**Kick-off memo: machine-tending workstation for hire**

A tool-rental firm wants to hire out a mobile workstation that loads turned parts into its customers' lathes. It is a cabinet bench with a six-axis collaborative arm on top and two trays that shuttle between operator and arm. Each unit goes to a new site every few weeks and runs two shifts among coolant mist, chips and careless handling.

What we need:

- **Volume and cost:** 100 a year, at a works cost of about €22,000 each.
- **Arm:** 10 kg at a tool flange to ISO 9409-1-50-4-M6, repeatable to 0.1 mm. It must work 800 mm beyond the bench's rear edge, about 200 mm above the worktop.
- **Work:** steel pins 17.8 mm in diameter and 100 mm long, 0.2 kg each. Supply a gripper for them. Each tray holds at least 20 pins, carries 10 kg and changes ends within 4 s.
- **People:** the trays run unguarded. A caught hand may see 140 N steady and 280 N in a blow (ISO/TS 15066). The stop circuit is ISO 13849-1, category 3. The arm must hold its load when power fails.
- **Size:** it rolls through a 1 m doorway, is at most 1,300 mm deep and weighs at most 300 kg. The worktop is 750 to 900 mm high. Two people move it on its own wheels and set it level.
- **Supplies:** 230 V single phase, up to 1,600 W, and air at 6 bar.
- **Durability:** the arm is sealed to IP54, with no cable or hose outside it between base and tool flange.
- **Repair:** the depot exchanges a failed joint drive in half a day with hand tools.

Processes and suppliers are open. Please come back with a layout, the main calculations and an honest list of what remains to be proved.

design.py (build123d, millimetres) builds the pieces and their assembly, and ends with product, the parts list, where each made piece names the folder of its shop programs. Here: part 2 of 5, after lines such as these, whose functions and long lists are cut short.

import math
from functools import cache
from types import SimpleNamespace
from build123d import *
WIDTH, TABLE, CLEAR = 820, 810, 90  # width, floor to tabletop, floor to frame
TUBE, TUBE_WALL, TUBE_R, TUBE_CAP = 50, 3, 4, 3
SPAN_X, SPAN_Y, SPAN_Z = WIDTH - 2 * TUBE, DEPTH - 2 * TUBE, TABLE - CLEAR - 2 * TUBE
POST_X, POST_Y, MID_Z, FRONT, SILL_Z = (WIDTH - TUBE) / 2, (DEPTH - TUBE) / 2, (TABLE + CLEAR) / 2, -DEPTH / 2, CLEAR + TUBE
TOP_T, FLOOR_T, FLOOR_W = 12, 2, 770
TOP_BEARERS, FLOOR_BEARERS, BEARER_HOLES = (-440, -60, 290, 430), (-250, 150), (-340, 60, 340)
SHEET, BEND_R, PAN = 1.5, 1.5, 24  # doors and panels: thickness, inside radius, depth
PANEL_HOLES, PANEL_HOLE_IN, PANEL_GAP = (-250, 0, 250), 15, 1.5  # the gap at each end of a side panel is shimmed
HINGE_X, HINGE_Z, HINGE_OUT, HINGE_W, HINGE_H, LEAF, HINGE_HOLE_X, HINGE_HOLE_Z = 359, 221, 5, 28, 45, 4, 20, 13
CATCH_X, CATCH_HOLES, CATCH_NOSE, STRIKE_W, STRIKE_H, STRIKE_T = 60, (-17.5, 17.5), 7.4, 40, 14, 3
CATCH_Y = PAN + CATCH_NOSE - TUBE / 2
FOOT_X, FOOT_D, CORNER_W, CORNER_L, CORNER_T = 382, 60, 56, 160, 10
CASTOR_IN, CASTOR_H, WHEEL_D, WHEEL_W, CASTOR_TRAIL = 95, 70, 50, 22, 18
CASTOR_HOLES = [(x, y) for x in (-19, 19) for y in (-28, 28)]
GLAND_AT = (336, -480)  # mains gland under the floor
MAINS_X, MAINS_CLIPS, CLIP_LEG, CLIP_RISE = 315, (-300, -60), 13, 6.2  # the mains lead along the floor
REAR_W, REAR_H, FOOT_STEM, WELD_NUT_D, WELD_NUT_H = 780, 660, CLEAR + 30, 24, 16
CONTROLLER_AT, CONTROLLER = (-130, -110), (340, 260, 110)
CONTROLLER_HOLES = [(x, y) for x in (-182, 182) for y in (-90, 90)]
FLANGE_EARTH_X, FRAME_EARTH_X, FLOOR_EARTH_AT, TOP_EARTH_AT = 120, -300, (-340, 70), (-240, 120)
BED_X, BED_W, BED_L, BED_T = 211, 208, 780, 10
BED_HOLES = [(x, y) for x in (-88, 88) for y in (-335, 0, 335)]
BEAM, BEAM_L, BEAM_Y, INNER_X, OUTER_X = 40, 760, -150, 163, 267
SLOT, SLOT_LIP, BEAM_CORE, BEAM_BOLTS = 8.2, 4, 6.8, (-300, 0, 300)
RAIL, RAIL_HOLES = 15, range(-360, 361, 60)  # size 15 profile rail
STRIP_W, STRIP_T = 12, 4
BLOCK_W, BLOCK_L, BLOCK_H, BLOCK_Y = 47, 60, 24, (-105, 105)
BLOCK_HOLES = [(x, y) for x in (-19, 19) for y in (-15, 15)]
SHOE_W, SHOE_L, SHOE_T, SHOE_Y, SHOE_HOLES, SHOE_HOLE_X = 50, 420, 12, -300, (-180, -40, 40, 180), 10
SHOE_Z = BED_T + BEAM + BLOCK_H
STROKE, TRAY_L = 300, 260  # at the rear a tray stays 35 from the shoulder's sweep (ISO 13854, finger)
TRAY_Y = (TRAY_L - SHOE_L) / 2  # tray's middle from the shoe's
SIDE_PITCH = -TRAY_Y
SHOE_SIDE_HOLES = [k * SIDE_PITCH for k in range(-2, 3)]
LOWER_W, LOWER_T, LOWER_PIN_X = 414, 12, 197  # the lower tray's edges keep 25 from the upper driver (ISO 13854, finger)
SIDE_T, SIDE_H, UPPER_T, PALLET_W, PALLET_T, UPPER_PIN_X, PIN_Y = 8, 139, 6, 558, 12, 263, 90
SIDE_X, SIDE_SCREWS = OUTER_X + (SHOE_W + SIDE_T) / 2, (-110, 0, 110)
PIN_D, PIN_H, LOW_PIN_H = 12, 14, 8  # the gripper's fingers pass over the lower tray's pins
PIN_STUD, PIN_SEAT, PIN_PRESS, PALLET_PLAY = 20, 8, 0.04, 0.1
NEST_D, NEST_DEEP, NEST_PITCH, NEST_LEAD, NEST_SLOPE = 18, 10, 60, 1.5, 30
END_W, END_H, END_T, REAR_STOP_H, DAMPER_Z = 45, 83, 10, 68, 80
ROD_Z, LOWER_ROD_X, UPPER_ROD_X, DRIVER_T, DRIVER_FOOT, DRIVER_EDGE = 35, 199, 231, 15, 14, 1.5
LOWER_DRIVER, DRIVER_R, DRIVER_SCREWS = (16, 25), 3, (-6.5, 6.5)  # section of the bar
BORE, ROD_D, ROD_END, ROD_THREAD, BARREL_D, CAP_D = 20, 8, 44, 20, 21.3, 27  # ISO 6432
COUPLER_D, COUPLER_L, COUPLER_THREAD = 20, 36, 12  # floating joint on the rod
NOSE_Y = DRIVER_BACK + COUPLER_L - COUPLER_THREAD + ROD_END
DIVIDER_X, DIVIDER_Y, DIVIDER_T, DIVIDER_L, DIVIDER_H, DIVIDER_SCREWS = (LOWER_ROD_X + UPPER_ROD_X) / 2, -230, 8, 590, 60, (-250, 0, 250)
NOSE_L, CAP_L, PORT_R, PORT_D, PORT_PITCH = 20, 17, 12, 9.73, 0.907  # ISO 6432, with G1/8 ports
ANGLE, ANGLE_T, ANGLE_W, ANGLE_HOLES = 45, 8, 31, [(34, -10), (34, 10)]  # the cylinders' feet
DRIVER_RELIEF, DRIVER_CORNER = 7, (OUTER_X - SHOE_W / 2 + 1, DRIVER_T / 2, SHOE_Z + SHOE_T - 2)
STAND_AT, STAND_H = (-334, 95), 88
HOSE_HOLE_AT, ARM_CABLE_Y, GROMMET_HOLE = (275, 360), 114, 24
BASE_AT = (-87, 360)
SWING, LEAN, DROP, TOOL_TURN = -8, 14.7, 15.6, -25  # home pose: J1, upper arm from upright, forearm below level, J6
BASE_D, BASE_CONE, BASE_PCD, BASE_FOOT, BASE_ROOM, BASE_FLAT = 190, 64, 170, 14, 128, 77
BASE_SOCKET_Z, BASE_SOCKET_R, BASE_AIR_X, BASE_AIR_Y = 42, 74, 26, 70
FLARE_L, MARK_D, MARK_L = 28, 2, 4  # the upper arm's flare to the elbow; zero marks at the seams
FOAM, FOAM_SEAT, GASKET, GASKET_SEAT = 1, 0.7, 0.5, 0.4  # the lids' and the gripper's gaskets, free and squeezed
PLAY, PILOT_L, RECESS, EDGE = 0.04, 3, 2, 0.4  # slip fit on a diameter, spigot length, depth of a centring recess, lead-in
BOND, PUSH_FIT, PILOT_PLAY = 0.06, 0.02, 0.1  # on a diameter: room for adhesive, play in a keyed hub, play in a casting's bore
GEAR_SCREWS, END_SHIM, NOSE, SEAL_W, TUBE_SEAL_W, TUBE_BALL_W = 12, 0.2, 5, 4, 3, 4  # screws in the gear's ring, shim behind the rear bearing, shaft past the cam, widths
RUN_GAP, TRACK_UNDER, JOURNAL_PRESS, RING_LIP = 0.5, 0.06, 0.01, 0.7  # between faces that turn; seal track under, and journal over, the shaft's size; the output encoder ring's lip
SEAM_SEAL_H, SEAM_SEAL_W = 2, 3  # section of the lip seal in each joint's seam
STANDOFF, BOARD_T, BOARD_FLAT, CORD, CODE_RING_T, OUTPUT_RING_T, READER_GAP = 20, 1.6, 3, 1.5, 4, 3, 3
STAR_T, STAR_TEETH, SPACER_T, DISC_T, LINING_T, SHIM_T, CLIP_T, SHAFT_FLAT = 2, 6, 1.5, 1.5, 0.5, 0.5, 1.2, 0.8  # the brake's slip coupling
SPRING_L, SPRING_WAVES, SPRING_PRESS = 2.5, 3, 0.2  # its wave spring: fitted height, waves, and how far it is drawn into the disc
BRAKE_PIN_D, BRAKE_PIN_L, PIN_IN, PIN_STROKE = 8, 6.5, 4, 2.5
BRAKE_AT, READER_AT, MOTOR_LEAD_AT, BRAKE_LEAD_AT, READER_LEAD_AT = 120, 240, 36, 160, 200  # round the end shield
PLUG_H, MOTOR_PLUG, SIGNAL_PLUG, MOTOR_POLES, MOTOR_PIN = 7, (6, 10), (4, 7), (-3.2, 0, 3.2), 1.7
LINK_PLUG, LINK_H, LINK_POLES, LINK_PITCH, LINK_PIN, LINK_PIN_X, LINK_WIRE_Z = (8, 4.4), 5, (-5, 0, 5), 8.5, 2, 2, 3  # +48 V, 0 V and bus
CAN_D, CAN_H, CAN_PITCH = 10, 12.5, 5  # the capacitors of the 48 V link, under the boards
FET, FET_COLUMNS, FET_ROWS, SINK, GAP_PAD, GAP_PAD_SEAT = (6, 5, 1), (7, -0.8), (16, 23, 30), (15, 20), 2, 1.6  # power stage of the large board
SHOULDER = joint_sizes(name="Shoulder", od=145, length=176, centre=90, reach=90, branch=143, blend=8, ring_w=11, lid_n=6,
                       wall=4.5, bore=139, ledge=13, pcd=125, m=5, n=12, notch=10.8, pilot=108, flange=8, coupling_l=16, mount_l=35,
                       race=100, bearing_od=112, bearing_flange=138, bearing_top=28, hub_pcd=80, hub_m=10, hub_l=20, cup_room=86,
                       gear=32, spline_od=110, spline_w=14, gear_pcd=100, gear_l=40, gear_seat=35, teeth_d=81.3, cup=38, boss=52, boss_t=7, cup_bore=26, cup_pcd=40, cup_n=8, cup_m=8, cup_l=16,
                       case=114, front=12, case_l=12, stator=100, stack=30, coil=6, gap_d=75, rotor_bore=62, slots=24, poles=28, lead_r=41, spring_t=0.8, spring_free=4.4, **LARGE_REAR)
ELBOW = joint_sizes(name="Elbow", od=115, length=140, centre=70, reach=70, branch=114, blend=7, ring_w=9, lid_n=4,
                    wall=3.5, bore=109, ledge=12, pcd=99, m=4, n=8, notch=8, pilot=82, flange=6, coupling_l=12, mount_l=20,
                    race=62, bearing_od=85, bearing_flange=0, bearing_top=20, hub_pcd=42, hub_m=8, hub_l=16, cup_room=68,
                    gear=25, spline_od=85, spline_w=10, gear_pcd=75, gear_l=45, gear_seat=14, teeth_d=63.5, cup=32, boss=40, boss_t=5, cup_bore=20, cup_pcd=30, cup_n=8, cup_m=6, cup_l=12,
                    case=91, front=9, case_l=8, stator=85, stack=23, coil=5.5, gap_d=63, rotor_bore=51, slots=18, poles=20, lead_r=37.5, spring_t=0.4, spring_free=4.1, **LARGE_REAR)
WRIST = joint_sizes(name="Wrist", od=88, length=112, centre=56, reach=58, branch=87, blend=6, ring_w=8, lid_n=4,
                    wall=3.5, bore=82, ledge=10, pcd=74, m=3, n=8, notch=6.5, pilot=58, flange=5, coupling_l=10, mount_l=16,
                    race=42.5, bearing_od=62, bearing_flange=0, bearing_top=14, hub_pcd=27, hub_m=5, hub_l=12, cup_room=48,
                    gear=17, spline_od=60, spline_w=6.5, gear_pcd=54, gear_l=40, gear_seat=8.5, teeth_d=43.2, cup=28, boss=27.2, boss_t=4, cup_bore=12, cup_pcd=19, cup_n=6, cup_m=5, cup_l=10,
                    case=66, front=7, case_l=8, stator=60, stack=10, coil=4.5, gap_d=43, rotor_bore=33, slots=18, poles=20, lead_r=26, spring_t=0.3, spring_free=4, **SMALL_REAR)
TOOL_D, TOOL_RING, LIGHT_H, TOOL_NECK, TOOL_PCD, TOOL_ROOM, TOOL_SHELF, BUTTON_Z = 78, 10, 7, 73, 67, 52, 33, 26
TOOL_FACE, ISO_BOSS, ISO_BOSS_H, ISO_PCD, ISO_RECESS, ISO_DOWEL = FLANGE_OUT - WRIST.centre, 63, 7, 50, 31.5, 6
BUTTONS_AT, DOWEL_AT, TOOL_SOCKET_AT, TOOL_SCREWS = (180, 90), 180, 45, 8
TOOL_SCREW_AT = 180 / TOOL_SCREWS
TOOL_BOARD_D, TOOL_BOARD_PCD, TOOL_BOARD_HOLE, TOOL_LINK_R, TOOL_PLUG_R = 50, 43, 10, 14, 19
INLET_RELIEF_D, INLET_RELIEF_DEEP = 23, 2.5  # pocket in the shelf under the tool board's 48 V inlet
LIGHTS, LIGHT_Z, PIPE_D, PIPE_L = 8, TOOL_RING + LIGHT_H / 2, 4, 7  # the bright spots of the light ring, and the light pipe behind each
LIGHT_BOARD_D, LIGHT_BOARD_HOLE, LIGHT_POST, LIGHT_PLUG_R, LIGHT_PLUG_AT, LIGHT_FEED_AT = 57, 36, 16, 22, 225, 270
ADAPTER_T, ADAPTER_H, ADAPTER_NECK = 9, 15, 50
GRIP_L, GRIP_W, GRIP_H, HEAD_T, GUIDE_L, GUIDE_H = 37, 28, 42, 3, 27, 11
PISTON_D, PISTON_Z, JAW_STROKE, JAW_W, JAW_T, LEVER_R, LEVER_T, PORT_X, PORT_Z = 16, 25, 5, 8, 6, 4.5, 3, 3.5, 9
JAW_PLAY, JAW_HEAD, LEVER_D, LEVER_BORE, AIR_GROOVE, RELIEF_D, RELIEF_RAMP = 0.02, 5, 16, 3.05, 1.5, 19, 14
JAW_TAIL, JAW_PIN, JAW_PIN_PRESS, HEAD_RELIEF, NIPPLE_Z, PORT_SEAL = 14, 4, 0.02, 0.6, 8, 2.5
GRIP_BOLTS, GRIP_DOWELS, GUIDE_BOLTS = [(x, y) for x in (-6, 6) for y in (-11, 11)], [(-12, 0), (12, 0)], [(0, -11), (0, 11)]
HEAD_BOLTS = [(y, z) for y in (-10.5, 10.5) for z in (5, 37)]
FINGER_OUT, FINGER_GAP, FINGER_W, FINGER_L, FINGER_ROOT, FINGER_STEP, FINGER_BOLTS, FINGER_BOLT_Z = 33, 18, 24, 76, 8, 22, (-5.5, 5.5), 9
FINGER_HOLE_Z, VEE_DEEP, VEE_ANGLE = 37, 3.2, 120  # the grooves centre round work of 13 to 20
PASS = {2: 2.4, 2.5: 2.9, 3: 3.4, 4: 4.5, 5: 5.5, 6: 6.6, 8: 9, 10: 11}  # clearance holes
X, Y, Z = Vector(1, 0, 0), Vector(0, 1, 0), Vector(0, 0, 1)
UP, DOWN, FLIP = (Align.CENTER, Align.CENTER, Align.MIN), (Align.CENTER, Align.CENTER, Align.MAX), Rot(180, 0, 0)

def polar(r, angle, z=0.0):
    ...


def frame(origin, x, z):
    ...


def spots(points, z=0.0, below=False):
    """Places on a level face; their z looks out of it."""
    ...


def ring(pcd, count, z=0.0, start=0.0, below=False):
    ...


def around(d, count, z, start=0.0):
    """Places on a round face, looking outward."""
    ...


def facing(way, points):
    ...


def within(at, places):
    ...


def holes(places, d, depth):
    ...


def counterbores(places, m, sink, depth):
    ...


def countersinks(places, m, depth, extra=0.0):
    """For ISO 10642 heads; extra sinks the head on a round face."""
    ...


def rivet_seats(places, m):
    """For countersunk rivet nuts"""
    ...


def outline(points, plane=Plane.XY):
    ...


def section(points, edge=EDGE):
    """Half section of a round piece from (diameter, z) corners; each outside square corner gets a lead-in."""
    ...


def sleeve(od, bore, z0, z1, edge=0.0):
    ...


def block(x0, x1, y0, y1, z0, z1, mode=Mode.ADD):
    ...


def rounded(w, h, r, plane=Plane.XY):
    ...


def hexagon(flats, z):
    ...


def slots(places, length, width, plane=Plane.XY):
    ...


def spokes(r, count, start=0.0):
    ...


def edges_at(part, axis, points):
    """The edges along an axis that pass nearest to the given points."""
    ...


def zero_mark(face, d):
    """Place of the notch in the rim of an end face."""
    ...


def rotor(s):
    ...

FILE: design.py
def make_elbow_rotor():
    return rotor(ELBOW)


def make_wrist_rotor():
    return rotor(WRIST)


# The pieces behind the motor stand on z = 0
def ball_bearing_inner(s):
    with BuildPart() as part:
        revolve(sleeve(s.ball_in, s.shaft, 0, s.ball_w, 0.3), Axis.Z)
    return part.part


def make_large_ball_bearing_inner():
    return ball_bearing_inner(ELBOW)


def make_small_ball_bearing_inner():
    return ball_bearing_inner(WRIST)


def ball_bearing_outer(s):
    with BuildPart() as part:
        revolve(sleeve(s.ball_od, s.ball_in + 0.4, 0, s.ball_w, 0.3), Axis.Z)
    return part.part


def make_large_ball_bearing_outer():
    return ball_bearing_outer(ELBOW)


def make_small_ball_bearing_outer():
    return ball_bearing_outer(WRIST)


def plain_ring(od, bore, height, edge=0.0):
    with BuildPart() as part:
        revolve(sleeve(od, bore, 0, height, edge), Axis.Z)
    return part.part


def tube_bearing_inner(s):
    return plain_ring(s.tube + 1.6, s.tube, TUBE_BALL_W, 0.2)


def make_large_tube_bearing_inner():
    return tube_bearing_inner(ELBOW)


def make_small_tube_bearing_inner():
    return tube_bearing_inner(WRIST)


def tube_bearing_outer(s):
    return plain_ring(s.tube_ball_od, s.tube + 2, TUBE_BALL_W, 0.2)


def make_large_tube_bearing_outer():
    return tube_bearing_outer(ELBOW)


def make_small_tube_bearing_outer():
    return tube_bearing_outer(WRIST)


def lip_seal(shaft, od, width):
    """Its lip faces the grease or the dirt, at z = 0."""
    with BuildPart() as part:
        revolve(section([(od - 1.4, 0), (od, 0), (od, width), (shaft + 0.8, width), (shaft, 1.4), (shaft, 1), (shaft + 1.2, 0.6), (shaft + 1.8, width - 0.8), (od - 1.4, width - 0.8)], 0), Axis.Z)
    return part.part


def shaft_seal(s):
    return lip_seal(s.shaft, s.seal_od, SEAL_W)


def make_large_shaft_seal():
    return shaft_seal(ELBOW)


def make_small_shaft_seal():
    return shaft_seal(WRIST)


def tube_seal(s):
    return lip_seal(s.tube, s.tube_seal_od, TUBE_SEAL_W)


def make_large_tube_seal():
    return tube_seal(ELBOW)


def make_small_tube_seal():
    return tube_seal(WRIST)


def seam_seal(s):
    """Stands in the shell's mouth and runs dry on the output flange. It is slid on the flange first; a split shim in the seam pushes it home as the shell is drawn on."""
    return lip_seal(s.track, s.seal_seat, SEAM_SEAL_W)


def make_shoulder_seam_seal():
    return seam_seal(SHOULDER)


def make_elbow_seam_seal():
    return seam_seal(ELBOW)


def make_wrist_seam_seal():
    return seam_seal(WRIST)


def lead_bush(s):
    bore, top = s.bush - 1.4, s.shield_t
    with BuildPart() as part:
        revolve(section([(bore, -0.9), (s.bush - 0.4, -0.9), (s.bush + 1, 0), (s.bush, 0), (s.bush, top), (s.bush + 1.6, top), (s.bush + 1.6, top + 1), (bore, top + 1)], 0), Axis.Z)
    return part.part


def make_large_lead_bush():
    return lead_bush(ELBOW)


def make_small_lead_bush():
    return lead_bush(WRIST)


def catch_plate(s):
    """Star that the brake pin rises into; it runs dry, and slips between two linings under excess torque."""
    with BuildPart() as part:
        with BuildSketch():
            Circle(s.deck_r - 9)
            with PolarLocations(s.deck_r - 9, STAR_TEETH, BRAKE_AT + 180 / STAR_TEETH):
                RectangleRounded(7, 4, 0.5)
            Circle(s.shaft / 2 + 0.15, mode=Mode.SUBTRACT)
        extrude(amount=STAR_T)
    return part.part


def make_large_catch_plate():
    return catch_plate(ELBOW)


def make_small_catch_plate():
    return catch_plate(WRIST)


def drive_disc(s):
    """Turned by the shaft's flats; carries a lining."""
    with BuildSketch() as bore:
        Circle(s.shaft / 2 + 0.1)
        Rectangle(s.shaft - 2 * SHAFT_FLAT + 0.2, s.disc_d, mode=Mode.INTERSECT)
    with BuildPart() as part:
        Cylinder(s.disc_d / 2, DISC_T, align=UP)
        extrude(bore.sketch, DISC_T, mode=Mode.SUBTRACT)
    return part.part


def make_large_drive_disc():
    return drive_disc(ELBOW)


def make_small_drive_disc():
    return drive_disc(WRIST)


def lining(s):
    return plain_ring(s.disc_d, s.disc_d - 2 * s.lining_w, LINING_T)


def make_large_lining():
    return lining(ELBOW)


def make_small_lining():
    return lining(WRIST)


def spacer(s):
    return plain_ring(s.ball_in, s.shaft + 0.1, SPACER_T)


def make_large_spacer():
    return spacer(ELBOW)


def make_small_spacer():
    return spacer(WRIST)


def shim(s):
    return plain_ring(s.shim_od, s.shaft, SHIM_T)


def make_large_shim():
    return shim(ELBOW)


def make_small_shim():
    return shim(WRIST)


def bearing_shim(s):
    """Picked to leave the motor's shaft 0.02 to 0.05 of end play. It lies between the rear bearing's outer ring and the end shield, which so take the wave generator's thrust of up to 271 N."""
    return plain_ring(s.ball_od - 0.1, s.ball_od - 3, END_SHIM)


def make_large_bearing_shim():
    return bearing_shim(ELBOW)


def make_small_bearing_shim():
    return bearing_shim(WRIST)


def circlip(groove):
    with BuildPart() as part:
        with BuildSketch():
            Circle(groove / 2 + round(groove / 8, 1))
            Circle(groove / 2, mode=Mode.SUBTRACT)
            with Locations((groove / 2, 0)):
                Rectangle(8, 2, mode=Mode.SUBTRACT)
        extrude(amount=CLIP_T)
    return part.part


def make_large_circlip():
    return circlip(ELBOW.clip_d)


def make_small_circlip():
    return circlip(WRIST.clip_d)


def make_large_nose_circlip():
    return circlip(ELBOW.nose_clip_d)


def make_small_nose_circlip():
    return circlip(WRIST.nose_clip_d)


def wave_spring(s):
    """Presses the linings on the catch plate with 240, 100 or 45 N. At a friction of 0.35 shoulder, elbow and wrist slip at 400, 170 and 45 N m:
    1.5 times what arm and load weigh on them or more, and under the gears' peaks. The shoulder's two nested turns of 0.4 are drawn as one"""
    bore, rise = s.shaft + 0.6, SPRING_L + SPRING_PRESS - s.spring_t
    with BuildPart() as part:
        for angle in range(0, 181, 15):
            with BuildSketch(Plane.XZ.rotated((0, 0, angle))):
                with Locations((bore / 2, rise * math.sin(math.radians(SPRING_WAVES * angle / 2)) ** 2 - SPRING_PRESS)):
                    Rectangle((s.spring_od - bore) / 2, s.spring_t, align=Align.MIN)
        loft()
        mirror(about=Plane.XZ)
    return part.part


def make_shoulder_wave_spring():
    return wave_spring(SHOULDER)


def make_elbow_wave_spring():
    return wave_spring(ELBOW)


def make_wrist_wave_spring():
    return wave_spring(WRIST)


def motor_encoder_ring(s):
    return plain_ring(s.code_d, s.shaft, CODE_RING_T, 0.3)


def make_large_motor_encoder_ring():
    return motor_encoder_ring(ELBOW)


def make_small_motor_encoder_ring():
    return motor_encoder_ring(WRIST)


def output_encoder_ring(s):
    """Its lip stops on the cable tube's end. Its hub stays clear of the tube's bearing, which slides on the tube and takes no thrust."""
    bore, hub, top = s.tube + PUSH_FIT, s.tube + 1.6, READER_GAP + OUTPUT_RING_T
    with BuildPart() as part:
        revolve(section([(bore, RUN_GAP), (hub, RUN_GAP), (hub, READER_GAP), (s.code_d, READER_GAP), (s.code_d, top),
                         (s.tube_bore, top), (s.tube_bore, top - RING_LIP), (bore, top - RING_LIP)], 0.2), Axis.Z)
    return part.part


def make_large_output_encoder_ring():
    return output_encoder_ring(ELBOW)


def make_small_output_encoder_ring():
    return output_encoder_ring(WRIST)


def link_sockets(s, z=0.0):
    """Two rows on top of the board: the outer for the lead from the branch, the inner for that from the cable tube. A wire leaves along its socket's x."""
    return [Pos(s.link_r - row * LINK_PITCH, y, z) * Rot(0, 0, 180 * row) for row in (0, 1) for y in LINK_POLES]


def power_pins(sockets):
    return [at * Pos(-LINK_PIN_X, 0) for k, at in enumerate(sockets) if k % 3 < 2]


def drive_board(s):
    with BuildPart() as part:
        revolve(sleeve(s.board_d, s.board_hole, 0, BOARD_T), Axis.Z)
        block(s.board_d / 2 - BOARD_FLAT, s.board_d, -s.board_d, s.board_d, 0, BOARD_T, Mode.SUBTRACT)  # the lead from the branch comes up here
        holes(ring(2 * s.deck_r, 3, BOARD_T, 60), 3.2, BOARD_T)
        holes(power_pins(link_sockets(s, BOARD_T)), LINK_PIN, BOARD_T)
        holes(within(Rot(0, 0, MOTOR_LEAD_AT), spots([(s.deck_r, y) for y in MOTOR_POLES], BOARD_T)), MOTOR_PIN, BOARD_T)
    return part.part


def make_large_drive_board():
    return drive_board(ELBOW)


def make_small_drive_board():
    return drive_board(WRIST)


def slab(length, width, height):
    with BuildPart() as part:
        Box(length, width, height, align=UP)
    return part.part


def make_power_transistor():
    return slab(*FET)


def make_gap_pad():
    return slab(*SINK, GAP_PAD)


def heat_sink(s):
    """Between two gap pads, it leads the power transistors' 5 W into the lid."""
    return slab(*SINK, s.sink_h)


def make_shoulder_heat_sink():
    return heat_sink(SHOULDER)


def make_elbow_heat_sink():
    return heat_sink(ELBOW)


def screwed_foot():
    block(-4, 1.5, -10.5, 10.5, 0, 4)
    holes(spots([(-1, -8), (-1, 8)], 4), PASS[2.5], 4)


def make_encoder_reader():
    """Its tongue lies between the two rings and reads both."""
    low = WRIST.shaft_end - WRIST.deck + 0.5
    high = low + READER_GAP - 1
    with BuildPart() as reader:
        screwed_foot()
        block(-4, 1.5, -5, 5, 4, high)
        block(-16, -4, -5, 5, low, high)
    return reader.part


def make_brake_solenoid():
    with BuildPart() as solenoid:
        screwed_foot()
        block(-4, 1.5, -5.5, 5.5, 4, 5)
        block(-9.5, 1.5, -5.5, 5.5, 5, 18.5)
        holes(spots([(-PIN_IN, 0)], below=True), BRAKE_PIN_D + 0.6, PIN_STROKE + 0.3)
        holes(spots([(-PIN_IN, 0)], below=True), 2.1, 7)
        holes(spots([(-PIN_IN, 0)], 7, below=True), 5.1, 8 + PIN_STROKE)
    return solenoid.part


def make_brake_plunger():
    """Drawn with the coil on; the solenoid's spring lifts it."""
    with BuildPart() as plunger:
        revolve(section([(0, -BRAKE_PIN_L), (1.95, -BRAKE_PIN_L), (1.95, 7), (5, 7), (5, 15), (0, 15)], 0.2), Axis.Z)
    return plunger.part


def brake_pin(d):
    with BuildPart() as pin:
        revolve(sleeve(d, 0, 0, BRAKE_PIN_L, 0.3), Axis.Z)
        holes([Pos(0, 0, BRAKE_PIN_L)], 2, BRAKE_PIN_L)
    return pin.part


def make_brake_pin():
    """Hardened. The solenoid holds it down in the end shield, which guides it and takes its load; without current it rises between the catch plate's teeth."""
    return brake_pin(BRAKE_PIN_D - PLAY)


def make_standoff():
    with BuildPart() as part:
        extrude(hexagon(5.5, 0), STANDOFF)
        Cylinder(1.5, 6, align=DOWN)
        holes([Pos(0, 0, STANDOFF)], 3, 7)
    return part.part


def make_bulk_capacitor():
    with BuildPart() as can:
        revolve(sleeve(CAN_D, 0, 0, CAN_H, 0.5), Axis.Z)
    return can.part


def connector(deep, wide, high=PLUG_H, key=(-1, 1)):
    """A socket and its plug, keyed at one corner. They are drawn as one piece; only the socket is soldered"""
    a, b = key
    with BuildPart() as part:
        Box(deep, wide, high - 1, align=UP)
        block(-deep / 2 + 0.6, deep / 2 - 0.6, -wide / 2 + 1, wide / 2 - 1, 0, high)
        block(a * deep / 2, a * (deep / 2 - 1), b * (wide / 2 - 1), b * wide / 2, 1, high, Mode.SUBTRACT)
    return part.part


def make_link_connector():
    """For +48 V. Each strand has its own plug, 6.7 over its corners, so a finished lead passes the wrists' cable tubes; none enters another strand's socket."""
    return connector(*LINK_PLUG, LINK_H)


def make_return_connector():
    """For 0 V: a round-ended housing, and its plug has the pin where that for +48 V has the sleeve. Socket and plug are drawn as one piece"""
    deep, wide = LINK_PLUG
    with BuildPart() as part:
        extrude(slots([(0, 0)], deep, wide), LINK_H - 1)
        extrude(slots([(0, 0)], deep - 1.2, wide - 1.2), LINK_H)
    return part.part


def make_bus_connector():
    return connector(*LINK_PLUG, LINK_H, key=(-1, -1))


def make_motor_connector():
    return connector(*MOTOR_PLUG)


def make_signal_connector():
    return connector(*SIGNAL_PLUG)


# ================================================================ tool flange
TOOL_MARK = zero_mark(Rot(0, 0, DOWEL_AT) * FLIP, WRIST.od)
TOOL_LINKS = [Rot(0, 0, TOOL_SCREW_AT) * Pos(TOOL_LINK_R, y, BOARD_T) * Rot(0, 0, 180) for y in LINK_POLES]
INLET_RELIEF = Pos(polar(TOOL_LINK_R, -TOOL_SCREW_AT, TOOL_SHELF)) * FLIP


def make_tool_base():
    s, top = WRIST, TOOL_RING + LIGHT_H
    with BuildPart() as base:
        revolve(section([(s.pilot, 0), (s.od, 0), (s.od, TOOL_RING), (TOOL_NECK, TOOL_RING), (TOOL_NECK, top), (s.pilot, top)]), Axis.Z)
        holes(ring(s.pcd, s.n, start=TOOL_TURN, below=True), s.m, 7.5)
        holes(ring(s.pcd, 1, start=TOOL_TURN - 180 / s.n, below=True), s.m, 2 * s.m)
        holes(ring(TOOL_PCD, TOOL_SCREWS, top, TOOL_SCREW_AT), 3, 10)
        holes(around(TOOL_NECK, LIGHTS, LIGHT_Z), PIPE_D + 0.1, PIPE_L + 2)  # for the light pipes
        holes([TOOL_MARK], MARK_D, MARK_L)
    return base.part


def make_light_ring():
    with BuildPart() as light:
        revolve(sleeve(TOOL_D, TOOL_NECK + 0.3, 0, LIGHT_H - 0.1, 0.3), Axis.Z)
    return light.part


def make_tool_flange():
    top, step, pilot = TOOL_RING + LIGHT_H, TOOL_FACE - ISO_BOSS_H, WRIST.pilot - PLAY
    with BuildPart() as flange:
        revolve(section([(TOOL_ROOM, top - 1.2), (pilot, top - 1.2), (pilot, top), (TOOL_D, top), (TOOL_D, step), (ISO_BOSS, step), (ISO_BOSS, TOOL_FACE), (ISO_RECESS, TOOL_FACE),
                         (ISO_RECESS, TOOL_FACE - 6), (14, TOOL_FACE - 6), (14, TOOL_SHELF + 2), (36, TOOL_SHELF + 2), (36, TOOL_SHELF), (TOOL_ROOM, TOOL_SHELF)]), Axis.Z)
        holes(ring(ISO_PCD, 4, TOOL_FACE, 45), 6, 13)
        holes(ring(ISO_PCD, 1, TOOL_FACE, DOWEL_AT), ISO_DOWEL, 7)
        counterbores(ring(TOOL_PCD, TOOL_SCREWS, TOOL_FACE, TOOL_SCREW_AT), 3, ISO_BOSS_H + 3, TOOL_FACE)
        holes(ring(TOOL_BOARD_PCD, 4, TOOL_SHELF, TOOL_SCREW_AT, below=True), 2.5, 6.5)
        holes([INLET_RELIEF], INLET_RELIEF_D, INLET_RELIEF_DEEP)  # the inlet's solder joints stand clear of the metal
        for angle in BUTTONS_AT:
            holes(around(TOOL_D, 1, BUTTON_Z, angle), 14, 2)
            holes(around(TOOL_D, 1, BUTTON_Z, angle), 10, 15)
        holes(around(TOOL_D, 1, BUTTON_Z, TOOL_SOCKET_AT), 14, 2)
        holes(around(TOOL_D, 1, BUTTON_Z, TOOL_SOCKET_AT), 10, 15)
    return flange.part


def tool_board_screws():
    return ring(TOOL_BOARD_PCD, 4, BOARD_T, -TOOL_SCREW_AT)


def make_tool_board():
    with BuildPart() as board:
        revolve(sleeve(TOOL_BOARD_D, TOOL_BOARD_HOLE, 0, BOARD_T), Axis.Z)
        holes(tool_board_screws(), 2.7, BOARD_T)
        holes(power_pins(TOOL_LINKS), LINK_PIN, BOARD_T)
    return board.part


def make_light_board():
    """Stands on the tool board, in the plane of the light ring. Eight side-looking LEDs at its rim each face a light pipe"""
    with BuildPart() as board:
        revolve(sleeve(LIGHT_BOARD_D, LIGHT_BOARD_HOLE, 0, BOARD_T), Axis.Z)
        holes(tool_board_screws(), 2.7, BOARD_T)
    return board.part


def make_light_pipe():
    return make_dowel(PIPE_D, PIPE_L)


def make_light_standoff():
    with BuildPart() as part:
        extrude(hexagon(4, 0), LIGHT_POST)
        Cylinder(1.25, 6, align=DOWN)
        holes([Pos(0, 0, LIGHT_POST)], 2.5, 6)
    return part.part


def make_teach_button():
    with BuildPart() as button:
        revolve(section([(0, -10), (10, -10), (10, 0), (13, 0), (13, 1.5), (9, 1.5), (9, 0.8), (8, 0.8), (8, 1.8), (0, 1.8)], 0.3), Axis.Z)
    return button.part


def make_tool_socket():
    with BuildPart() as socket:
        revolve(section([(0, -10), (10, -10), (10, 0), (13, 0), (13, 3), (8, 3), (8, 5), (11, 5), (11, 12), (6, 18), (0, 18)], 0.3), Axis.Z)
    return socket.part


def make_base_socket():
    """Round socket with its angled plug"""
    with BuildPart() as socket:
        revolve(section([(0, -11), (20, -11), (20, 0), (28, 0), (28, 4), (22, 4), (22, 12), (27, 12), (27, 24), (23, 24), (23, 51), (0, 51)], 1), Axis.Z)
        with Locations(frame((0, 0, ARM_CABLE_Y - BASE_SOCKET_R), Z, -X)):
            Cylinder(9, 28, align=UP)
    return socket.part


def make_hose_coupling():
    """Bulkhead union with a push-in collar at each end"""
    with BuildPart() as coupling:
        revolve(section([(1.2, -17), (4.8, -17), (4.8, -10), (6, -10), (6, 9), (1.2, 9)], 0.3), Axis.Z)
        extrude(hexagon(8, 0), 4)
        holes([Pos(0, 0, 4)], 1.2, 4)
    return coupling.part


# ================================================================ gripper; z = 0 is the top of its body, the jaws run along x
def air_ports(z, below=False):
    return spots([(-PORT_X, 0), (PORT_X, 0)], z, below)


def make_gripper_adapter():
    """The hoses end here; two O-rings hand the air on, so that the gripper comes off by its four screws alone."""
    with BuildPart() as adapter:
        revolve(section([(0, NIPPLE_Z), (18, NIPPLE_Z), (18, -4), (ISO_RECESS - PLAY, -4), (ISO_RECESS - PLAY, 0), (ISO_BOSS + 2, 0), (ISO_BOSS + 2, ADAPTER_T),
                         (ADAPTER_NECK, ADAPTER_T), (ADAPTER_NECK, ADAPTER_H), (0, ADAPTER_H)]), Axis.Z)
        counterbores(ring(ISO_PCD, 4, ADAPTER_H, 45), 6, ADAPTER_H - 3, ADAPTER_H)
        holes(ring(ISO_PCD, 1, start=DOWEL_AT, below=True), ISO_DOWEL + 0.1, 5.5)
        holes(spots(GRIP_BOLTS, ADAPTER_H), 3, 10)
        holes(spots(GRIP_DOWELS, ADAPTER_H), 3.1, 6)
        holes(air_ports(ADAPTER_H), 3, ADAPTER_H - NIPPLE_Z)
        holes(air_ports(ADAPTER_H), PORT_SEAL + 2 * CORD, 0.8 * CORD)
    return adapter.part


def head_screws(side, x):
    return facing(X * side, [(side * x, y, z) for y, z in HEAD_BOLTS])


SWITCH_AT = frame((-11, -GRIP_W / 2, PISTON_Z - 4), X, -Y)


def drive_slot(plane):
    return slots([(0, LEVER_R)], JAW_STROKE + JAW_PIN + 0.6, JAW_PIN + 0.4, plane)


def air_groove(plane):
    return slots([(PORT_Z + 5, 0)], 13.4, 3.4, plane)


def make_gripper_body():
    with BuildPart() as body:
        Box(GRIP_L, GRIP_W, GRIP_H, align=UP)
        holes(facing(X, [(GRIP_L / 2, 0, PISTON_Z)]), PISTON_D, GRIP_L)
        bore, ramp = frame((0, 0, PISTON_Z), -Y, X), (RELIEF_D - PISTON_D + 1) / 2 / math.tan(math.radians(RELIEF_RAMP))
        revolve(bore * section([(0, -ramp), (PISTON_D - 1, -ramp), (RELIEF_D, 0), (PISTON_D - 1, ramp), (0, ramp)], 0), Axis(bore), mode=Mode.SUBTRACT)  # an O-ring passes the slot uncut
        holes(spots(GRIP_BOLTS, GRIP_H), PASS[3], GRIP_H)
        holes(spots(GUIDE_BOLTS, GRIP_H), 2.5, 6.5)
        holes(air_ports(0, below=True), 1.8, PORT_Z + 1.5)
        holes(spots(GRIP_DOWELS, below=True), 3, 5)
        holes([Pos(0, 0, GRIP_H)], LEVER_D + 1, LEVER_T + 0.2)  # room for the lever
        holes([Pos(0, 0, GRIP_H)], 3, GRIP_H - PISTON_Z)
        extrude(drive_slot(Plane.XY.offset(PISTON_Z)), GRIP_H, mode=Mode.SUBTRACT)  # the drive pin runs here
        holes([SWITCH_AT], 2, 4.5)
        for side in (-1, 1):  # air goes from the port along a cross hole and down the end face
            holes(facing(X * side, [(side * GRIP_L / 2, 0, PORT_Z)]), 1.8, GRIP_L / 2 - PORT_X)
            extrude(air_groove(Plane((side * GRIP_L / 2, 0, 0), Z, X * side)), -AIR_GROOVE, mode=Mode.SUBTRACT)
            holes(head_screws(side, GRIP_L / 2), 2.5, 6.5)
    return body.part


def end_cover(thickness):
    """Shorter than the body, so that the jaws pass over it."""
    with BuildPart() as cover:
        extrude(rounded(GRIP_H - 2 * HEAD_RELIEF, GRIP_W, 1), thickness)
        holes(spots([(z - GRIP_H / 2, y) for y, z in HEAD_BOLTS], thickness), PASS[2.5], thickness)
    return cover.part


def make_gripper_head():
    return end_cover(HEAD_T)


def make_head_gasket():
    return end_cover(GASKET)


def make_piston():
    half, d = (GRIP_L - JAW_STROKE) / 2, PISTON_D - 0.08
    with BuildPart() as piston:
        revolve(section([(0, -half), (9, -half), (9, 2 - half), (d, 2 - half), (d, half - 2), (9, half - 2), (9, half), (0, half)]), Axis.Z)
        revolve(sleeve(PISTON_D, 5.6, -JAW_PIN / 2 - 0.05, JAW_PIN / 2 + 0.05), Axis.Z, mode=Mode.SUBTRACT)  # takes the drive pin
        for z in (5 - half, half - 5):
            revolve(sleeve(PISTON_D, PISTON_D - 2.5, z - 1, z + 1), Axis.Z, mode=Mode.SUBTRACT)
        holes([Pos(0, 0, half)], 6.1, 3.2)  # magnet
    return piston.part


def reversing_lever(bore):
    with BuildPart() as lever:
        Cylinder(LEVER_D / 2, LEVER_T, align=UP)
        extrude(slots(spokes(LEVER_R + 2.9, 2, 90), 10, JAW_PIN + 0.1), LEVER_T, mode=Mode.SUBTRACT)
        holes([Pos(0, 0, LEVER_T)], bore, LEVER_T)
    return lever.part


def make_reversing_lever():
    """Hardened, like the two jaw pins that slide in its greased forks; its bore is ground."""
    return reversing_lever(LEVER_BORE)


JAW_OUT = FINGER_OUT - FINGER_ROOT
JAW_NECK = JAW_OUT - JAW_HEAD

def jaw_plan():
    with BuildSketch() as plan:
        Polygon((-JAW_TAIL, JAW_PLAY), (JAW_NECK, JAW_PLAY), (JAW_NECK, -10), (JAW_OUT, -10), (JAW_OUT, 10), (JAW_NECK, 10), (JAW_NECK, JAW_W - JAW_PLAY), (-JAW_TAIL, JAW_W - JAW_PLAY), align=None)
        fillet([plan.vertices().sort_by_distance((JAW_NECK, y))[0] for y in (0, JAW_W)], 1.6)
    return plan.sketch


def make_jaw():
    """A greased bar in the guide, with a head for the finger; drawn open."""
    with BuildPart() as jaw:
        extrude(jaw_plan(), JAW_T - 3 * JAW_PLAY)
        block(JAW_NECK, JAW_OUT, -10, 10, 0, 2 * JAW_T)
        block(0, JAW_OUT, -10, JAW_PLAY, 0, JAW_T + 0.2, Mode.SUBTRACT)  # the other jaw's tail passes here
        holes([Pos(JAW_STROKE / 2, LEVER_R, JAW_T)], JAW_PIN - JAW_PIN_PRESS, JAW_T)
        holes(facing(X, [(JAW_OUT, y, FINGER_BOLT_Z) for y in FINGER_BOLTS]), 3, JAW_HEAD)
    return jaw.part


def make_drive_pin():
    return make_dowel(JAW_PIN, 20)


def make_jaw_guide():
    with BuildPart() as guide:
        Box(GUIDE_L, GRIP_W, GUIDE_H, align=UP)
        block(-GUIDE_L, GUIDE_L, -JAW_W - JAW_PLAY, JAW_W + JAW_PLAY, 0, JAW_T, Mode.SUBTRACT)
        holes(spots(GRIP_BOLTS, GUIDE_H), PASS[3], GUIDE_H)
        holes(spots(GUIDE_BOLTS, GUIDE_H), PASS[2.5], GUIDE_H)
    return guide.part


def make_finger():
    root, tip, flank = JAW_OUT, FINGER_GAP / 2, VEE_DEEP * math.tan(math.radians(VEE_ANGLE / 2))
    with BuildPart() as finger:
        extrude(outline([(root, 0), (FINGER_OUT, 0), (FINGER_OUT, FINGER_L - 2), (FINGER_OUT - 2, FINGER_L), (tip, FINGER_L), (tip, FINGER_STEP + 10),
                         (tip + 6, FINGER_STEP + 10), (tip + 6, FINGER_STEP - 4), (root, FINGER_STEP - 4)], Plane.XZ), FINGER_W / 2, both=True)
        fillet(edges_at(finger, Axis.Y, [(root, 0, FINGER_STEP - 4), (tip + 6, 0, FINGER_STEP + 10)]), 4.5)
        counterbores(facing(X, [(FINGER_OUT, y, FINGER_BOLT_Z) for y in FINGER_BOLTS]), 3, 2.5, FINGER_ROOT)
        extrude(outline([(tip, -flank), (tip + VEE_DEEP, 0), (tip, flank)]), FINGER_L, mode=Mode.SUBTRACT)
        holes(facing(X, [(FINGER_OUT, 0, FINGER_HOLE_Z)]), 4, 8)
    return finger.part


def make_hose_nipple():
    with BuildPart() as nipple:
        revolve(section([(1.2, -4), (3, -4), (3, 0), (5, 0), (5, 8), (1.2, 8)], 0.3), Axis.Z)
        extrude(hexagon(5.5, 0), 3)
        holes([Pos(0, 0, 8)], 1.2, 12)
    return nipple.part


def make_piston_switch():
    with BuildPart() as switch:
        extrude(rounded(14, 7, 2), 3)
        holes([Pos(0, 0, 3)], PASS[2], 3)
    return switch.part


# ================================================================ tray guides and trays
def bed_plate(cylinders):
    with BuildPart() as bed:
        extrude(rounded(BED_W, BED_L, 3), BED_T)
        holes(spots(BED_HOLES, BED_T), PASS[8], BED_T)
        countersinks(beam_bolts(), 6, BED_T)
        if cylinders:
            holes(foot_bolts(LOWER_ROD_X, BED_T) + foot_bolts(UPPER_ROD_X, BED_T), 5, BED_T)
            countersinks(divider_bolts(), 4, BED_T)
    return bed.part


def beam_bolts():
    return spots([(x - BED_X, y) for x in (INNER_X, OUTER_X) for y in BEAM_BOLTS], below=True)


def divider_bolts():
    return spots([(DIVIDER_X - BED_X, DIVIDER_Y - BEAM_Y + y) for y in DIVIDER_SCREWS], below=True)


def foot_bolts(rod_x, z):
    return spots([(rod_x + across - BED_X, NOSE_Y - along - BEAM_Y) for along, across in ANGLE_HOLES], z)


def make_left_bed():
    return bed_plate(False)


def make_right_bed():
    return bed_plate(True)


def beam_section():
    """40 x 40 profile with four 8 mm slots."""
    face, lip = BEAM / 2, BEAM / 2 - SLOT_LIP
    half = [(face + 1, SLOT / 2), (lip, SLOT / 2), (lip, 7.5), (lip - 4.5, 7.5), (7.5, 3.5)]
    with BuildSketch() as profile:
        RectangleRounded(BEAM, BEAM, 3)
        with PolarLocations(0, 4):
            Polygon(*half, *[(x, -y) for x, y in half[::-1]], align=None, mode=Mode.SUBTRACT)
        with GridLocations(27.5, 27.5, 2, 2):
            RectangleRounded(8, 8, 2, mode=Mode.SUBTRACT)
        Circle(BEAM_CORE / 2, mode=Mode.SUBTRACT)
    return profile.sketch


def make_beam():
    with BuildPart() as beam:
        extrude(beam_section(), BEAM_L / 2, both=True)
        holes([Pos(0, 0, BEAM_L / 2), Pos(0, 0, -BEAM_L / 2) * FLIP], 8, 22)
    return beam.part


def make_nut_strip():
    with BuildPart() as strip:  # lies in the beam's upper slot
        Box(STRIP_W, BEAM_L - 10, STRIP_T, align=DOWN)
        holes(spots([(0, y) for y in RAIL_HOLES]), 4, STRIP_T)
    return strip.part


def make_slot_nut():
    with BuildPart() as nut:
        Box(13, 20, 4, align=UP)
        block(-3.9, 3.9, -10, 10, -3, 0)
        holes([Pos(0, 0, 4)], 6, 7)
    return nut.part


def rail_section(grow=0.0):
    half = [(RAIL / 2 + grow, 0), (RAIL / 2 + grow, 5), (5.5 + grow, 7), (5.5 + grow, 9), (RAIL / 2 + grow, 11), (RAIL / 2 + grow, 13.5), (6 + grow, RAIL + grow)]
    return outline(half + [(-x, z) for x, z in half[::-1]], Plane.XZ)


def make_rail():
    with BuildPart() as rail:
        extrude(rail_section(), BEAM_L / 2, both=True)
        counterbores(spots([(0, y) for y in RAIL_HOLES], RAIL), 4, 5.3, RAIL)
    return rail.part


def wiper_screws(y):
    return [frame((x, end * y, 15), Z, Y * end) for end in (-1, 1) for x in (-12, 12)]


def make_carriage():
    with BuildPart() as carriage:
        block(-17, 17, 2 - BLOCK_L / 2, BLOCK_L / 2 - 2, 4.5, BLOCK_H - 0.5)
        block(-BLOCK_W / 2, BLOCK_W / 2, -20, 20, BLOCK_H - 9, BLOCK_H)
        extrude(rail_section(0.05), BLOCK_L, both=True, mode=Mode.SUBTRACT)
        holes(spots(BLOCK_HOLES, BLOCK_H), 5, 9)
        holes(wiper_screws(BLOCK_L / 2 - 2), 2, 6)
    return carriage.part


def make_carriage_wiper():
    with BuildPart() as wiper:
        block(-17, 17, -1, 1, 4.5, BLOCK_H - 1)
        extrude(rail_section(0.05), 2, both=True, mode=Mode.SUBTRACT)
        holes(wiper_screws(1)[:2], PASS[2], 2)
    return wiper.part


def carriage_screws():
    return spots([(x, y + at) for at in BLOCK_Y for x, y in BLOCK_HOLES], SHOE_T)


def make_shoe():
    """Joins two carriages, carries one side of a tray and runs against the dampers."""
    with BuildPart() as shoe:
        Box(SHOE_W, SHOE_L, SHOE_T, align=UP)
        counterbores(carriage_screws(), 5, 7, SHOE_T)
        holes(spots([(x, y) for x in (-SHOE_HOLE_X, SHOE_HOLE_X) for y in SHOE_HOLES], SHOE_T), 5, SHOE_T)
        holes(facing(X, [(SHOE_W / 2, y, SHOE_T / 2) for y in SHOE_SIDE_HOLES]), 5, 12)
    return shoe.part


def side_screws():
    return facing(X, [(SIDE_T / 2, y, SHOE_T / 2) for y in (-SIDE_PITCH, 0, SIDE_PITCH)])


def make_tray_post():
    """Upright plate at each side of the upper tray."""
    with BuildPart() as post:
        Box(SIDE_T, TRAY_L, SIDE_H, align=UP)
        countersinks(side_screws(), 5, SIDE_T)
        holes(spots([(0, y) for y in SIDE_SCREWS], SIDE_H), 4, 13)
    return post.part


def pin_spots(x, z):
    return spots([(a * x, b * PIN_Y) for a in (-1, 1) for b in (-1, 1)], z)


def nest_spots(columns, z):
    return spots([((i - (columns - 1) / 2) * NEST_PITCH, (k - 1.5) * NEST_PITCH) for i in range(columns) for k in range(4)], z)


def nests(columns, z):
    """Round seats for the work, with a lead-in"""
    holes(nest_spots(columns, z), NEST_D, NEST_DEEP)
    with Locations(*nest_spots(columns, z)):
        Cone(NEST_D / 2, NEST_D / 2 + NEST_LEAD * math.tan(math.radians(NEST_SLOPE)), NEST_LEAD, align=DOWN, mode=Mode.SUBTRACT)


def upper_tray_screws():
    return spots([(x, y) for x in (-SIDE_X, SIDE_X) for y in SIDE_SCREWS], UPPER_T)


def make_upper_tray():
    with BuildPart() as tray:
        extrude(rounded(2 * SIDE_X + SIDE_T + 4, TRAY_L, 2), UPPER_T)
        countersinks(upper_tray_screws(), 4, UPPER_T)
        holes(pin_spots(UPPER_PIN_X, UPPER_T), PIN_SEAT, UPPER_T)
    return tray.part


def make_pallet():
    """Lifts off its pins: a hole and a slot at the front locate it, the rear holes are clear."""
    hole, rear_left, slot, rear_right = pin_spots(UPPER_PIN_X, PALLET_T)
    with BuildPart() as pallet:
        extrude(rounded(PALLET_W, TRAY_L, 3), PALLET_T)
        holes([hole], PIN_D, PALLET_T)
        holes([rear_left, rear_right], PIN_D + 1, PALLET_T)
        extrude(slots([(0, 0)], PIN_D + 2, PIN_D, Plane(slot)), -PALLET_T, mode=Mode.SUBTRACT)
        nests(8, PALLET_T)
    return pallet.part


def lower_tray_screws():
    return spots([(side * (INNER_X + SHOE_HOLE_X), y - TRAY_Y) for side in (-1, 1) for y in SHOE_HOLES[:3]], LOWER_T)


def lower_driver_screws():
    return spots([(LOWER_ROD_X, SHOE_HOLES[2] - TRAY_Y + (DRIVER_T - LOWER_DRIVER[1]) / 2 + y) for y in DRIVER_SCREWS], LOWER_T)


def make_lower_tray():
    with BuildPart() as tray:
        extrude(rounded(LOWER_W, TRAY_L, 3), LOWER_T)
        countersinks(lower_tray_screws() + lower_driver_screws(), 5, LOWER_T)
        holes(pin_spots(LOWER_PIN_X, LOWER_T), PASS[6], LOWER_T)
        nests(6, LOWER_T)
    return tray.part


def pin_nose(d, top):
    return [(d, 0), (d, top - 5), (PIN_D - 2, top - 2), (PIN_D - 7, top), (0, top)]


def make_tray_pin():
    with BuildPart() as pin:
        revolve(section([(0, -PIN_STUD), (6, -PIN_STUD), (6, 0), *pin_nose(PIN_D, LOW_PIN_H)], 0.6), Axis.Z)
        revolve(sleeve(7, 4.6, -2, 0), Axis.Z, mode=Mode.SUBTRACT)  # thread relief
    return pin.part


def make_pallet_pin():
    with BuildPart() as pin:
        revolve(section([(0, -UPPER_T), (PIN_SEAT + PIN_PRESS, -UPPER_T), (PIN_SEAT + PIN_PRESS, 0), *pin_nose(PIN_D - PALLET_PLAY, PALLET_T + PIN_H)]), Axis.Z)
    return pin.part


def end_plate(height, damper):
    with BuildPart() as plate:
        block(-END_W / 2, END_W / 2, 0, height, 0, END_T)
        counterbores([Pos(0, BEAM / 2, END_T)], 8, 5, END_T)
        if damper:
            holes([Pos(0, DAMPER_Z - BED_T, END_T)], 12, END_T)
        else:
            holes([Pos(0, height - 10, END_T)], PASS[6], END_T)
    return plate.part


def make_end_plate():
    return end_plate(END_H, True)


def make_rear_stop():
    return end_plate(REAR_STOP_H, False)


def make_damper():
    """Stop bolt with a urethane nose; z = 0 is the end plate's inner face."""
    nose = (BEAM_L - SHOE_L - STROKE) / 2
    with BuildPart() as damper:
        revolve(section([(0, -END_T - 2), (12, -END_T - 2), (12, nose - 6), (10, nose - 6), (10, nose), (0, nose)], 0.8), Axis.Z)
        extrude(hexagon(6, -END_T - 2), 5, mode=Mode.SUBTRACT)
    return damper.part


def make_cylinder_foot():
    """Sawn from angle section; the rod runs along x. Its screws are tightened with the rod run out, which lines the cylinder up"""
    with BuildPart() as foot:
        extrude(outline([(0, 0), (ANGLE, 0), (ANGLE, ANGLE_T), (ANGLE_T, ANGLE_T), (ANGLE_T, ANGLE), (0, ANGLE)]), ANGLE_W / 2, both=True)
        fillet(edges_at(foot, Axis.Z, [(ANGLE_T, ANGLE_T, 0), (0, ANGLE, 0), (ANGLE_T, ANGLE, 0), (ANGLE, ANGLE_T, 0)]), 1)
        holes(facing(X, [(ANGLE_T, ROD_Z - BED_T, 0)]), 22.2, ANGLE_T)
        holes(facing(Y, [(along, ANGLE_T, across) for along, across in ANGLE_HOLES]), PASS[5], ANGLE_T)
    return foot.part


BARREL_L, SWITCH_R = STROKE + 66, BARREL_D / 2 + 6
CYLINDER_PORTS = (-CAP_L / 2, CAP_L / 2 - BARREL_L)


def cylinder_ports(r=PORT_R):
    return facing(X, [(r, 0, z) for z in CYLINDER_PORTS])


def make_cylinder_barrel():
    """ISO 6432, with a flow control on each port; the rod leaves along z"""
    with BuildPart() as barrel:
        revolve(section([(0, -BARREL_L), (CAP_D, -BARREL_L), (CAP_D, CAP_L - BARREL_L), (BARREL_D, CAP_L - BARREL_L), (BARREL_D, -CAP_L), (CAP_D, -CAP_L), (CAP_D, 0), (22, 0), (22, NOSE_L),
                         (ROD_D + 0.1, NOSE_L), (ROD_D + 0.1, -22), (BORE, -22), (BORE, 22 - BARREL_L), (0, 22 - BARREL_L)], 0), Axis.Z)
        holes(cylinder_ports(CAP_D / 2), 14, CAP_D / 2 - PORT_R)
        holes(cylinder_ports(), PORT_D, 7)
        holes([Pos(PORT_R - 5.7, 0, CYLINDER_PORTS[0]), Pos(PORT_R - 5.7, 0, CYLINDER_PORTS[1]) * FLIP], 2.5, 15)
    return barrel.part


def make_cylinder_rod():
    with BuildPart() as rod:
        revolve(section([(0, 23 - BARREL_L), (BORE - 0.1, 23 - BARREL_L), (BORE - 0.1, 43 - BARREL_L), (ROD_D, 43 - BARREL_L), (ROD_D, ROD_END), (0, ROD_END)], 0), Axis.Z)
    return rod.part


def make_rod_coupler():
    """Its stud floats 2 to each side and tilts 4 degrees, so the rail puts no side load on the rod. Stud and case are drawn as one piece"""
    with BuildPart() as coupler:
        revolve(section([(0, 0), (12, 0), (12, 12), (COUPLER_D, 12), (COUPLER_D, COUPLER_L - 6), (ROD_D, COUPLER_L - 6), (ROD_D, COUPLER_L + COUPLER_THREAD), (0, COUPLER_L + COUPLER_THREAD)], 0.8), Axis.Z)
        extrude(hexagon(13, 0), 12)
        extrude(hexagon(13, COUPLER_L), -5)
        holes([Location(FLIP)], ROD_D, COUPLER_THREAD + 3)
    return coupler.part


def make_flow_control():
    with BuildPart() as valve:
        revolve(section([(2.5, -5), (PORT_D, -5), (PORT_D, 0), (13, 0), (13, 12), (9, 12), (9, 19), (2.5, 19)]), Axis.Z)
    return valve.part


def make_cylinder_switch():
    """Reed switch on its clip."""
    with BuildPart() as switch:
        Cylinder(BARREL_D / 2 + 0.75, 8)
        block(BARREL_D / 2 - 1, SWITCH_R, -3, 3, -11, 11)
        Cylinder(BARREL_D / 2, 24, mode=Mode.SUBTRACT)
        block(-15, -3.2, -15, 15, -5, 5, Mode.SUBTRACT)
    return switch.part


def upper_driver_outline():
    edge, top, wall, step = OUTER_X - SHOE_W / 2 - 1, SHOE_Z + SHOE_T, DIVIDER_X + DIVIDER_T / 2 + 2, BED_T + DIVIDER_H - 2
    with BuildSketch(Plane.XZ) as sketch:
        Polygon((wall, DRIVER_FOOT), (edge, DRIVER_FOOT), (edge, top), (OUTER_X + 17, top), (OUTER_X + 17, top + 7), (edge, top + 7), (edge, top + 20),
                (edge - 9, top + 20), (edge - 9, step), (wall, step), align=None)
        fillet([sketch.vertices().sort_by_distance(p)[0] for p in ((edge, top + 7), (edge - 9, step))], 3.5)
        fillet(sketch.vertices().sort_by_distance((edge, top))[0], DRIVER_EDGE)
    return sketch.sketch


def make_upper_driver():
    """Reaches from the upper tray's shoe down to its cylinder's rod. The edges that lead are blunt."""
    with BuildPart() as driver:
        extrude(upper_driver_outline(), DRIVER_T / 2, both=True)
        chamfer(driver.faces().filter_by(Plane.XZ).edges(), DRIVER_EDGE)
        holes(facing(Y, [DRIVER_CORNER]), DRIVER_RELIEF, DRIVER_T)  # clears the shoe's edge
        countersinks(spots([(OUTER_X + x, 0) for x in (-SHOE_HOLE_X, SHOE_HOLE_X)], SHOE_Z + SHOE_T + 7), 5, 7)
        holes(facing(Y, [(UPPER_ROD_X, DRIVER_T / 2, ROD_Z)]), ROD_D, DRIVER_T)
    return driver.part


def make_lower_driver():
    """A bar with round edges; over the divider it passes the upper driver at 25 (ISO 13854, finger)."""
    with BuildPart() as driver:
        extrude(rounded(*LOWER_DRIVER, DRIVER_R, Plane.XY.offset(DRIVER_FOOT)), SHOE_Z + SHOE_T - DRIVER_FOOT)
        holes(spots([(0, y) for y in DRIVER_SCREWS], SHOE_Z + SHOE_T), 5, 12)
        holes(facing(Y, [(0, LOWER_DRIVER[1] / 2, ROD_Z)]), ROD_D, COUPLER_THREAD + 5)
    return driver.part


def make_divider():
    """Stands between the two drivers over the trays' whole travel, so that no finger lies across both"""
    with BuildPart() as divider:
        Box(DIVIDER_T, DIVIDER_L, DIVIDER_H, align=UP)
        holes(spots([(0, y) for y in DIVIDER_SCREWS], below=True), 4, 13)
    return divider.part


def make_box_stand():
    with BuildPart() as stand:
        revolve(section([(10.5, -TOP_T), (16, -TOP_T), (16, 0), (36, 0), (36, 54), (24, 62), (24, STAND_H), (16, STAND_H), (16, STAND_H + 12), (10.5, STAND_H + 12)], 0.8), Axis.Z)
        for z in (-3, STAND_H):  # thread reliefs
            revolve(sleeve(17, 13.8, z, z + 3), Axis.Z, mode=Mode.SUBTRACT)
    return stand.part


def make_button_box():
    with BuildPart() as box:
        extrude(rounded(50, 130, 18, Plane.XZ.shift_origin((0, 0, 65))), 18, both=True)
        fillet(box.edges().filter_by(Axis.Y, reverse=True), 5)
        Cylinder(12, 10, align=UP)
        with Locations(*facing(-X, [(-25, 0, z) for z in (37, 65, 93)])):  # toward the table's edge, over 100 from the shoulder's sweep (ISO 13854, hand)
            Cylinder(9, 1, align=UP)
        holes([Location(FLIP)], 16, 14)
    return box.part


# ================================================================ cabinet
def square_tube(length):
    """Frame tube along x."""
    with BuildSketch(Plane.YZ) as profile:
        RectangleRounded(TUBE, TUBE, TUBE_R)
        RectangleRounded(TUBE - 2 * TUBE_WALL, TUBE - 2 * TUBE_WALL, TUBE_R - TUBE_WALL, mode=Mode.SUBTRACT)
    extrude(profile.sketch, length / 2, both=True)


def make_head_tube():
    with BuildPart() as tube:
        square_tube(WIDTH - 2 * TUBE_CAP)
    return tube.part


# Rivet nuts in the frame's tubes: thread and places. A post's z looks out of the cabinet's front or back, its y out of the side
SIDE_PANEL_NUTS = spots([(x, TUBE / 2 - PANEL_HOLE_IN) for x in PANEL_HOLES], -TUBE / 2, below=True)
CATCH_NUTS = [(side * CATCH_X + x, CATCH_Y) for side in (-1, 1) for x in CATCH_HOLES]
FRAME_NUTS = {"Front sill": (3, spots(CATCH_NUTS, TUBE / 2)),
              "Lintel": (3, spots(CATCH_NUTS, -TUBE / 2, below=True)),
              "Rear sill": (5, spots([(FRAME_EARTH_X, 0)], TUBE / 2)),
              "Bearer": (6, spots([(x, 0) for x in BEARER_HOLES], TUBE / 2)),
              "Front post": (5, SIDE_PANEL_NUTS + spots([(a * HINGE_Z + b * HINGE_HOLE_Z, HINGE_X + HINGE_HOLE_X - POST_X) for a in (-1, 1) for b in (-1, 1)], TUBE / 2)),
              "Rear post": (5, SIDE_PANEL_NUTS + spots([(x, PANEL_HOLE_IN - TUBE / 2) for x in PANEL_HOLES], TUBE / 2))}


def drilled_tube(name, length, feet=False):
    m, places = FRAME_NUTS[name]
    with BuildPart() as tube:
        square_tube(length)
        rivet_seats(places, m)
        if feet:
            holes(spots([(-FOOT_X, 0), (FOOT_X, 0)], -TUBE / 2, below=True), WELD_NUT_D + 1, TUBE_WALL)
    return tube.part


def make_front_sill():
    return drilled_tube("Front sill", WIDTH - 2 * TUBE_CAP, feet=True)


def make_lintel():
    return drilled_tube("Lintel", WIDTH - 2 * TUBE_CAP)


def make_rear_sill():
    return drilled_tube("Rear sill", WIDTH - 2 * TUBE_CAP, feet=True)


def make_side_tube():
    with BuildPart() as tube:
        square_tube(SPAN_Y)
    return tube.part


def make_bearer():
    return drilled_tube("Bearer", SPAN_X)


def make_front_post():
    return drilled_tube("Front post", SPAN_Z)


def make_rear_post():
    return drilled_tube("Rear post", SPAN_Z)


def make_tube_cap():
    with BuildPart() as cap:
        extrude(rounded(TUBE, TUBE, TUBE_R), TUBE_CAP)
        holes([Pos(0, 0, TUBE_CAP)], 3.5, TUBE_CAP)  # vent for welding
    return cap.part


def make_corner_plate():
    """Carries a foot, at the origin, and a castor."""
    with BuildPart() as plate:
        extrude(rounded(CORNER_W, CORNER_L, 3, Plane.XY.shift_origin((0, (CORNER_L - TUBE) / 2))), CORNER_T)
        holes([Pos(0, 0, CORNER_T)], 17.5, CORNER_T)
        holes(spots([(x, CASTOR_IN + y) for x, y in CASTOR_HOLES], CORNER_T), 6, CORNER_T)
    return plate.part


def make_weld_nut():
    with BuildPart() as nut:
        revolve(sleeve(WELD_NUT_D, 16, 0, WELD_NUT_H), Axis.Z)
    return nut.part


def top_screws():
    return spots([(x, y) for x in BEARER_HOLES for y in TOP_BEARERS])


def bed_screws(z):
    return spots([(side * BED_X + x, BEAM_Y + y) for side in (-1, 1) for x, y in BED_HOLES], z)


GROMMETS = [HOSE_HOLE_AT, (BASE_AT[0], BASE_AT[1] + ARM_CABLE_Y)]


def make_tabletop():
    """Lies flush within the frame; its face is z = 0"""
    with BuildPart() as top:
        extrude(rounded(SPAN_X - 2, SPAN_Y - 2, 6), -TOP_T)
        countersinks(top_screws(), 6, TOP_T)
        holes(bed_screws(0) + within(Pos(*BASE_AT), ring(BASE_PCD, 4, start=45) + ring(BASE_PCD, 2)), 8, TOP_T)
        holes(spots(GROMMETS), GROMMET_HOLE, TOP_T)
        holes(spots([STAND_AT]), 16, TOP_T)
        holes(spots([TOP_EARTH_AT], -TOP_T, below=True), 5, 9.5)
    return top.part


def controller_screws(z):
    return spots([(CONTROLLER_AT[0] + x, CONTROLLER_AT[1] + y) for x, y in CONTROLLER_HOLES], z)


def clip_screws(z):
    return spots([(MAINS_X + CLIP_LEG, y) for y in MAINS_CLIPS], z)


def make_floor_panel():
    with BuildPart() as floor:
        extrude(rounded(FLOOR_W, SPAN_Y - 12, 3), FLOOR_T)
        holes(spots([(x, y) for x in BEARER_HOLES for y in FLOOR_BEARERS], FLOOR_T), PASS[6], FLOOR_T)
        holes(controller_screws(FLOOR_T), PASS[5], FLOOR_T)
        holes(spots([GLAND_AT], FLOOR_T), 25.4, FLOOR_T)
        holes(clip_screws(FLOOR_T), PASS[4], FLOOR_T)
        holes(spots([FLOOR_EARTH_AT], FLOOR_T), 5, FLOOR_T)
    return floor.part


def folded(width, plane):
    """Section of a sheet with both edges folded back."""
    with BuildSketch(plane) as sketch:
        with Locations((0, -PAN)):
            RectangleRounded(width, 2 * PAN, BEND_R + SHEET)
            RectangleRounded(width - 2 * SHEET, 2 * (PAN - SHEET), BEND_R, mode=Mode.SUBTRACT)
            Rectangle(2 * width, 2 * PAN, align=(Align.CENTER, Align.MAX), mode=Mode.SUBTRACT)
    return sketch.sketch
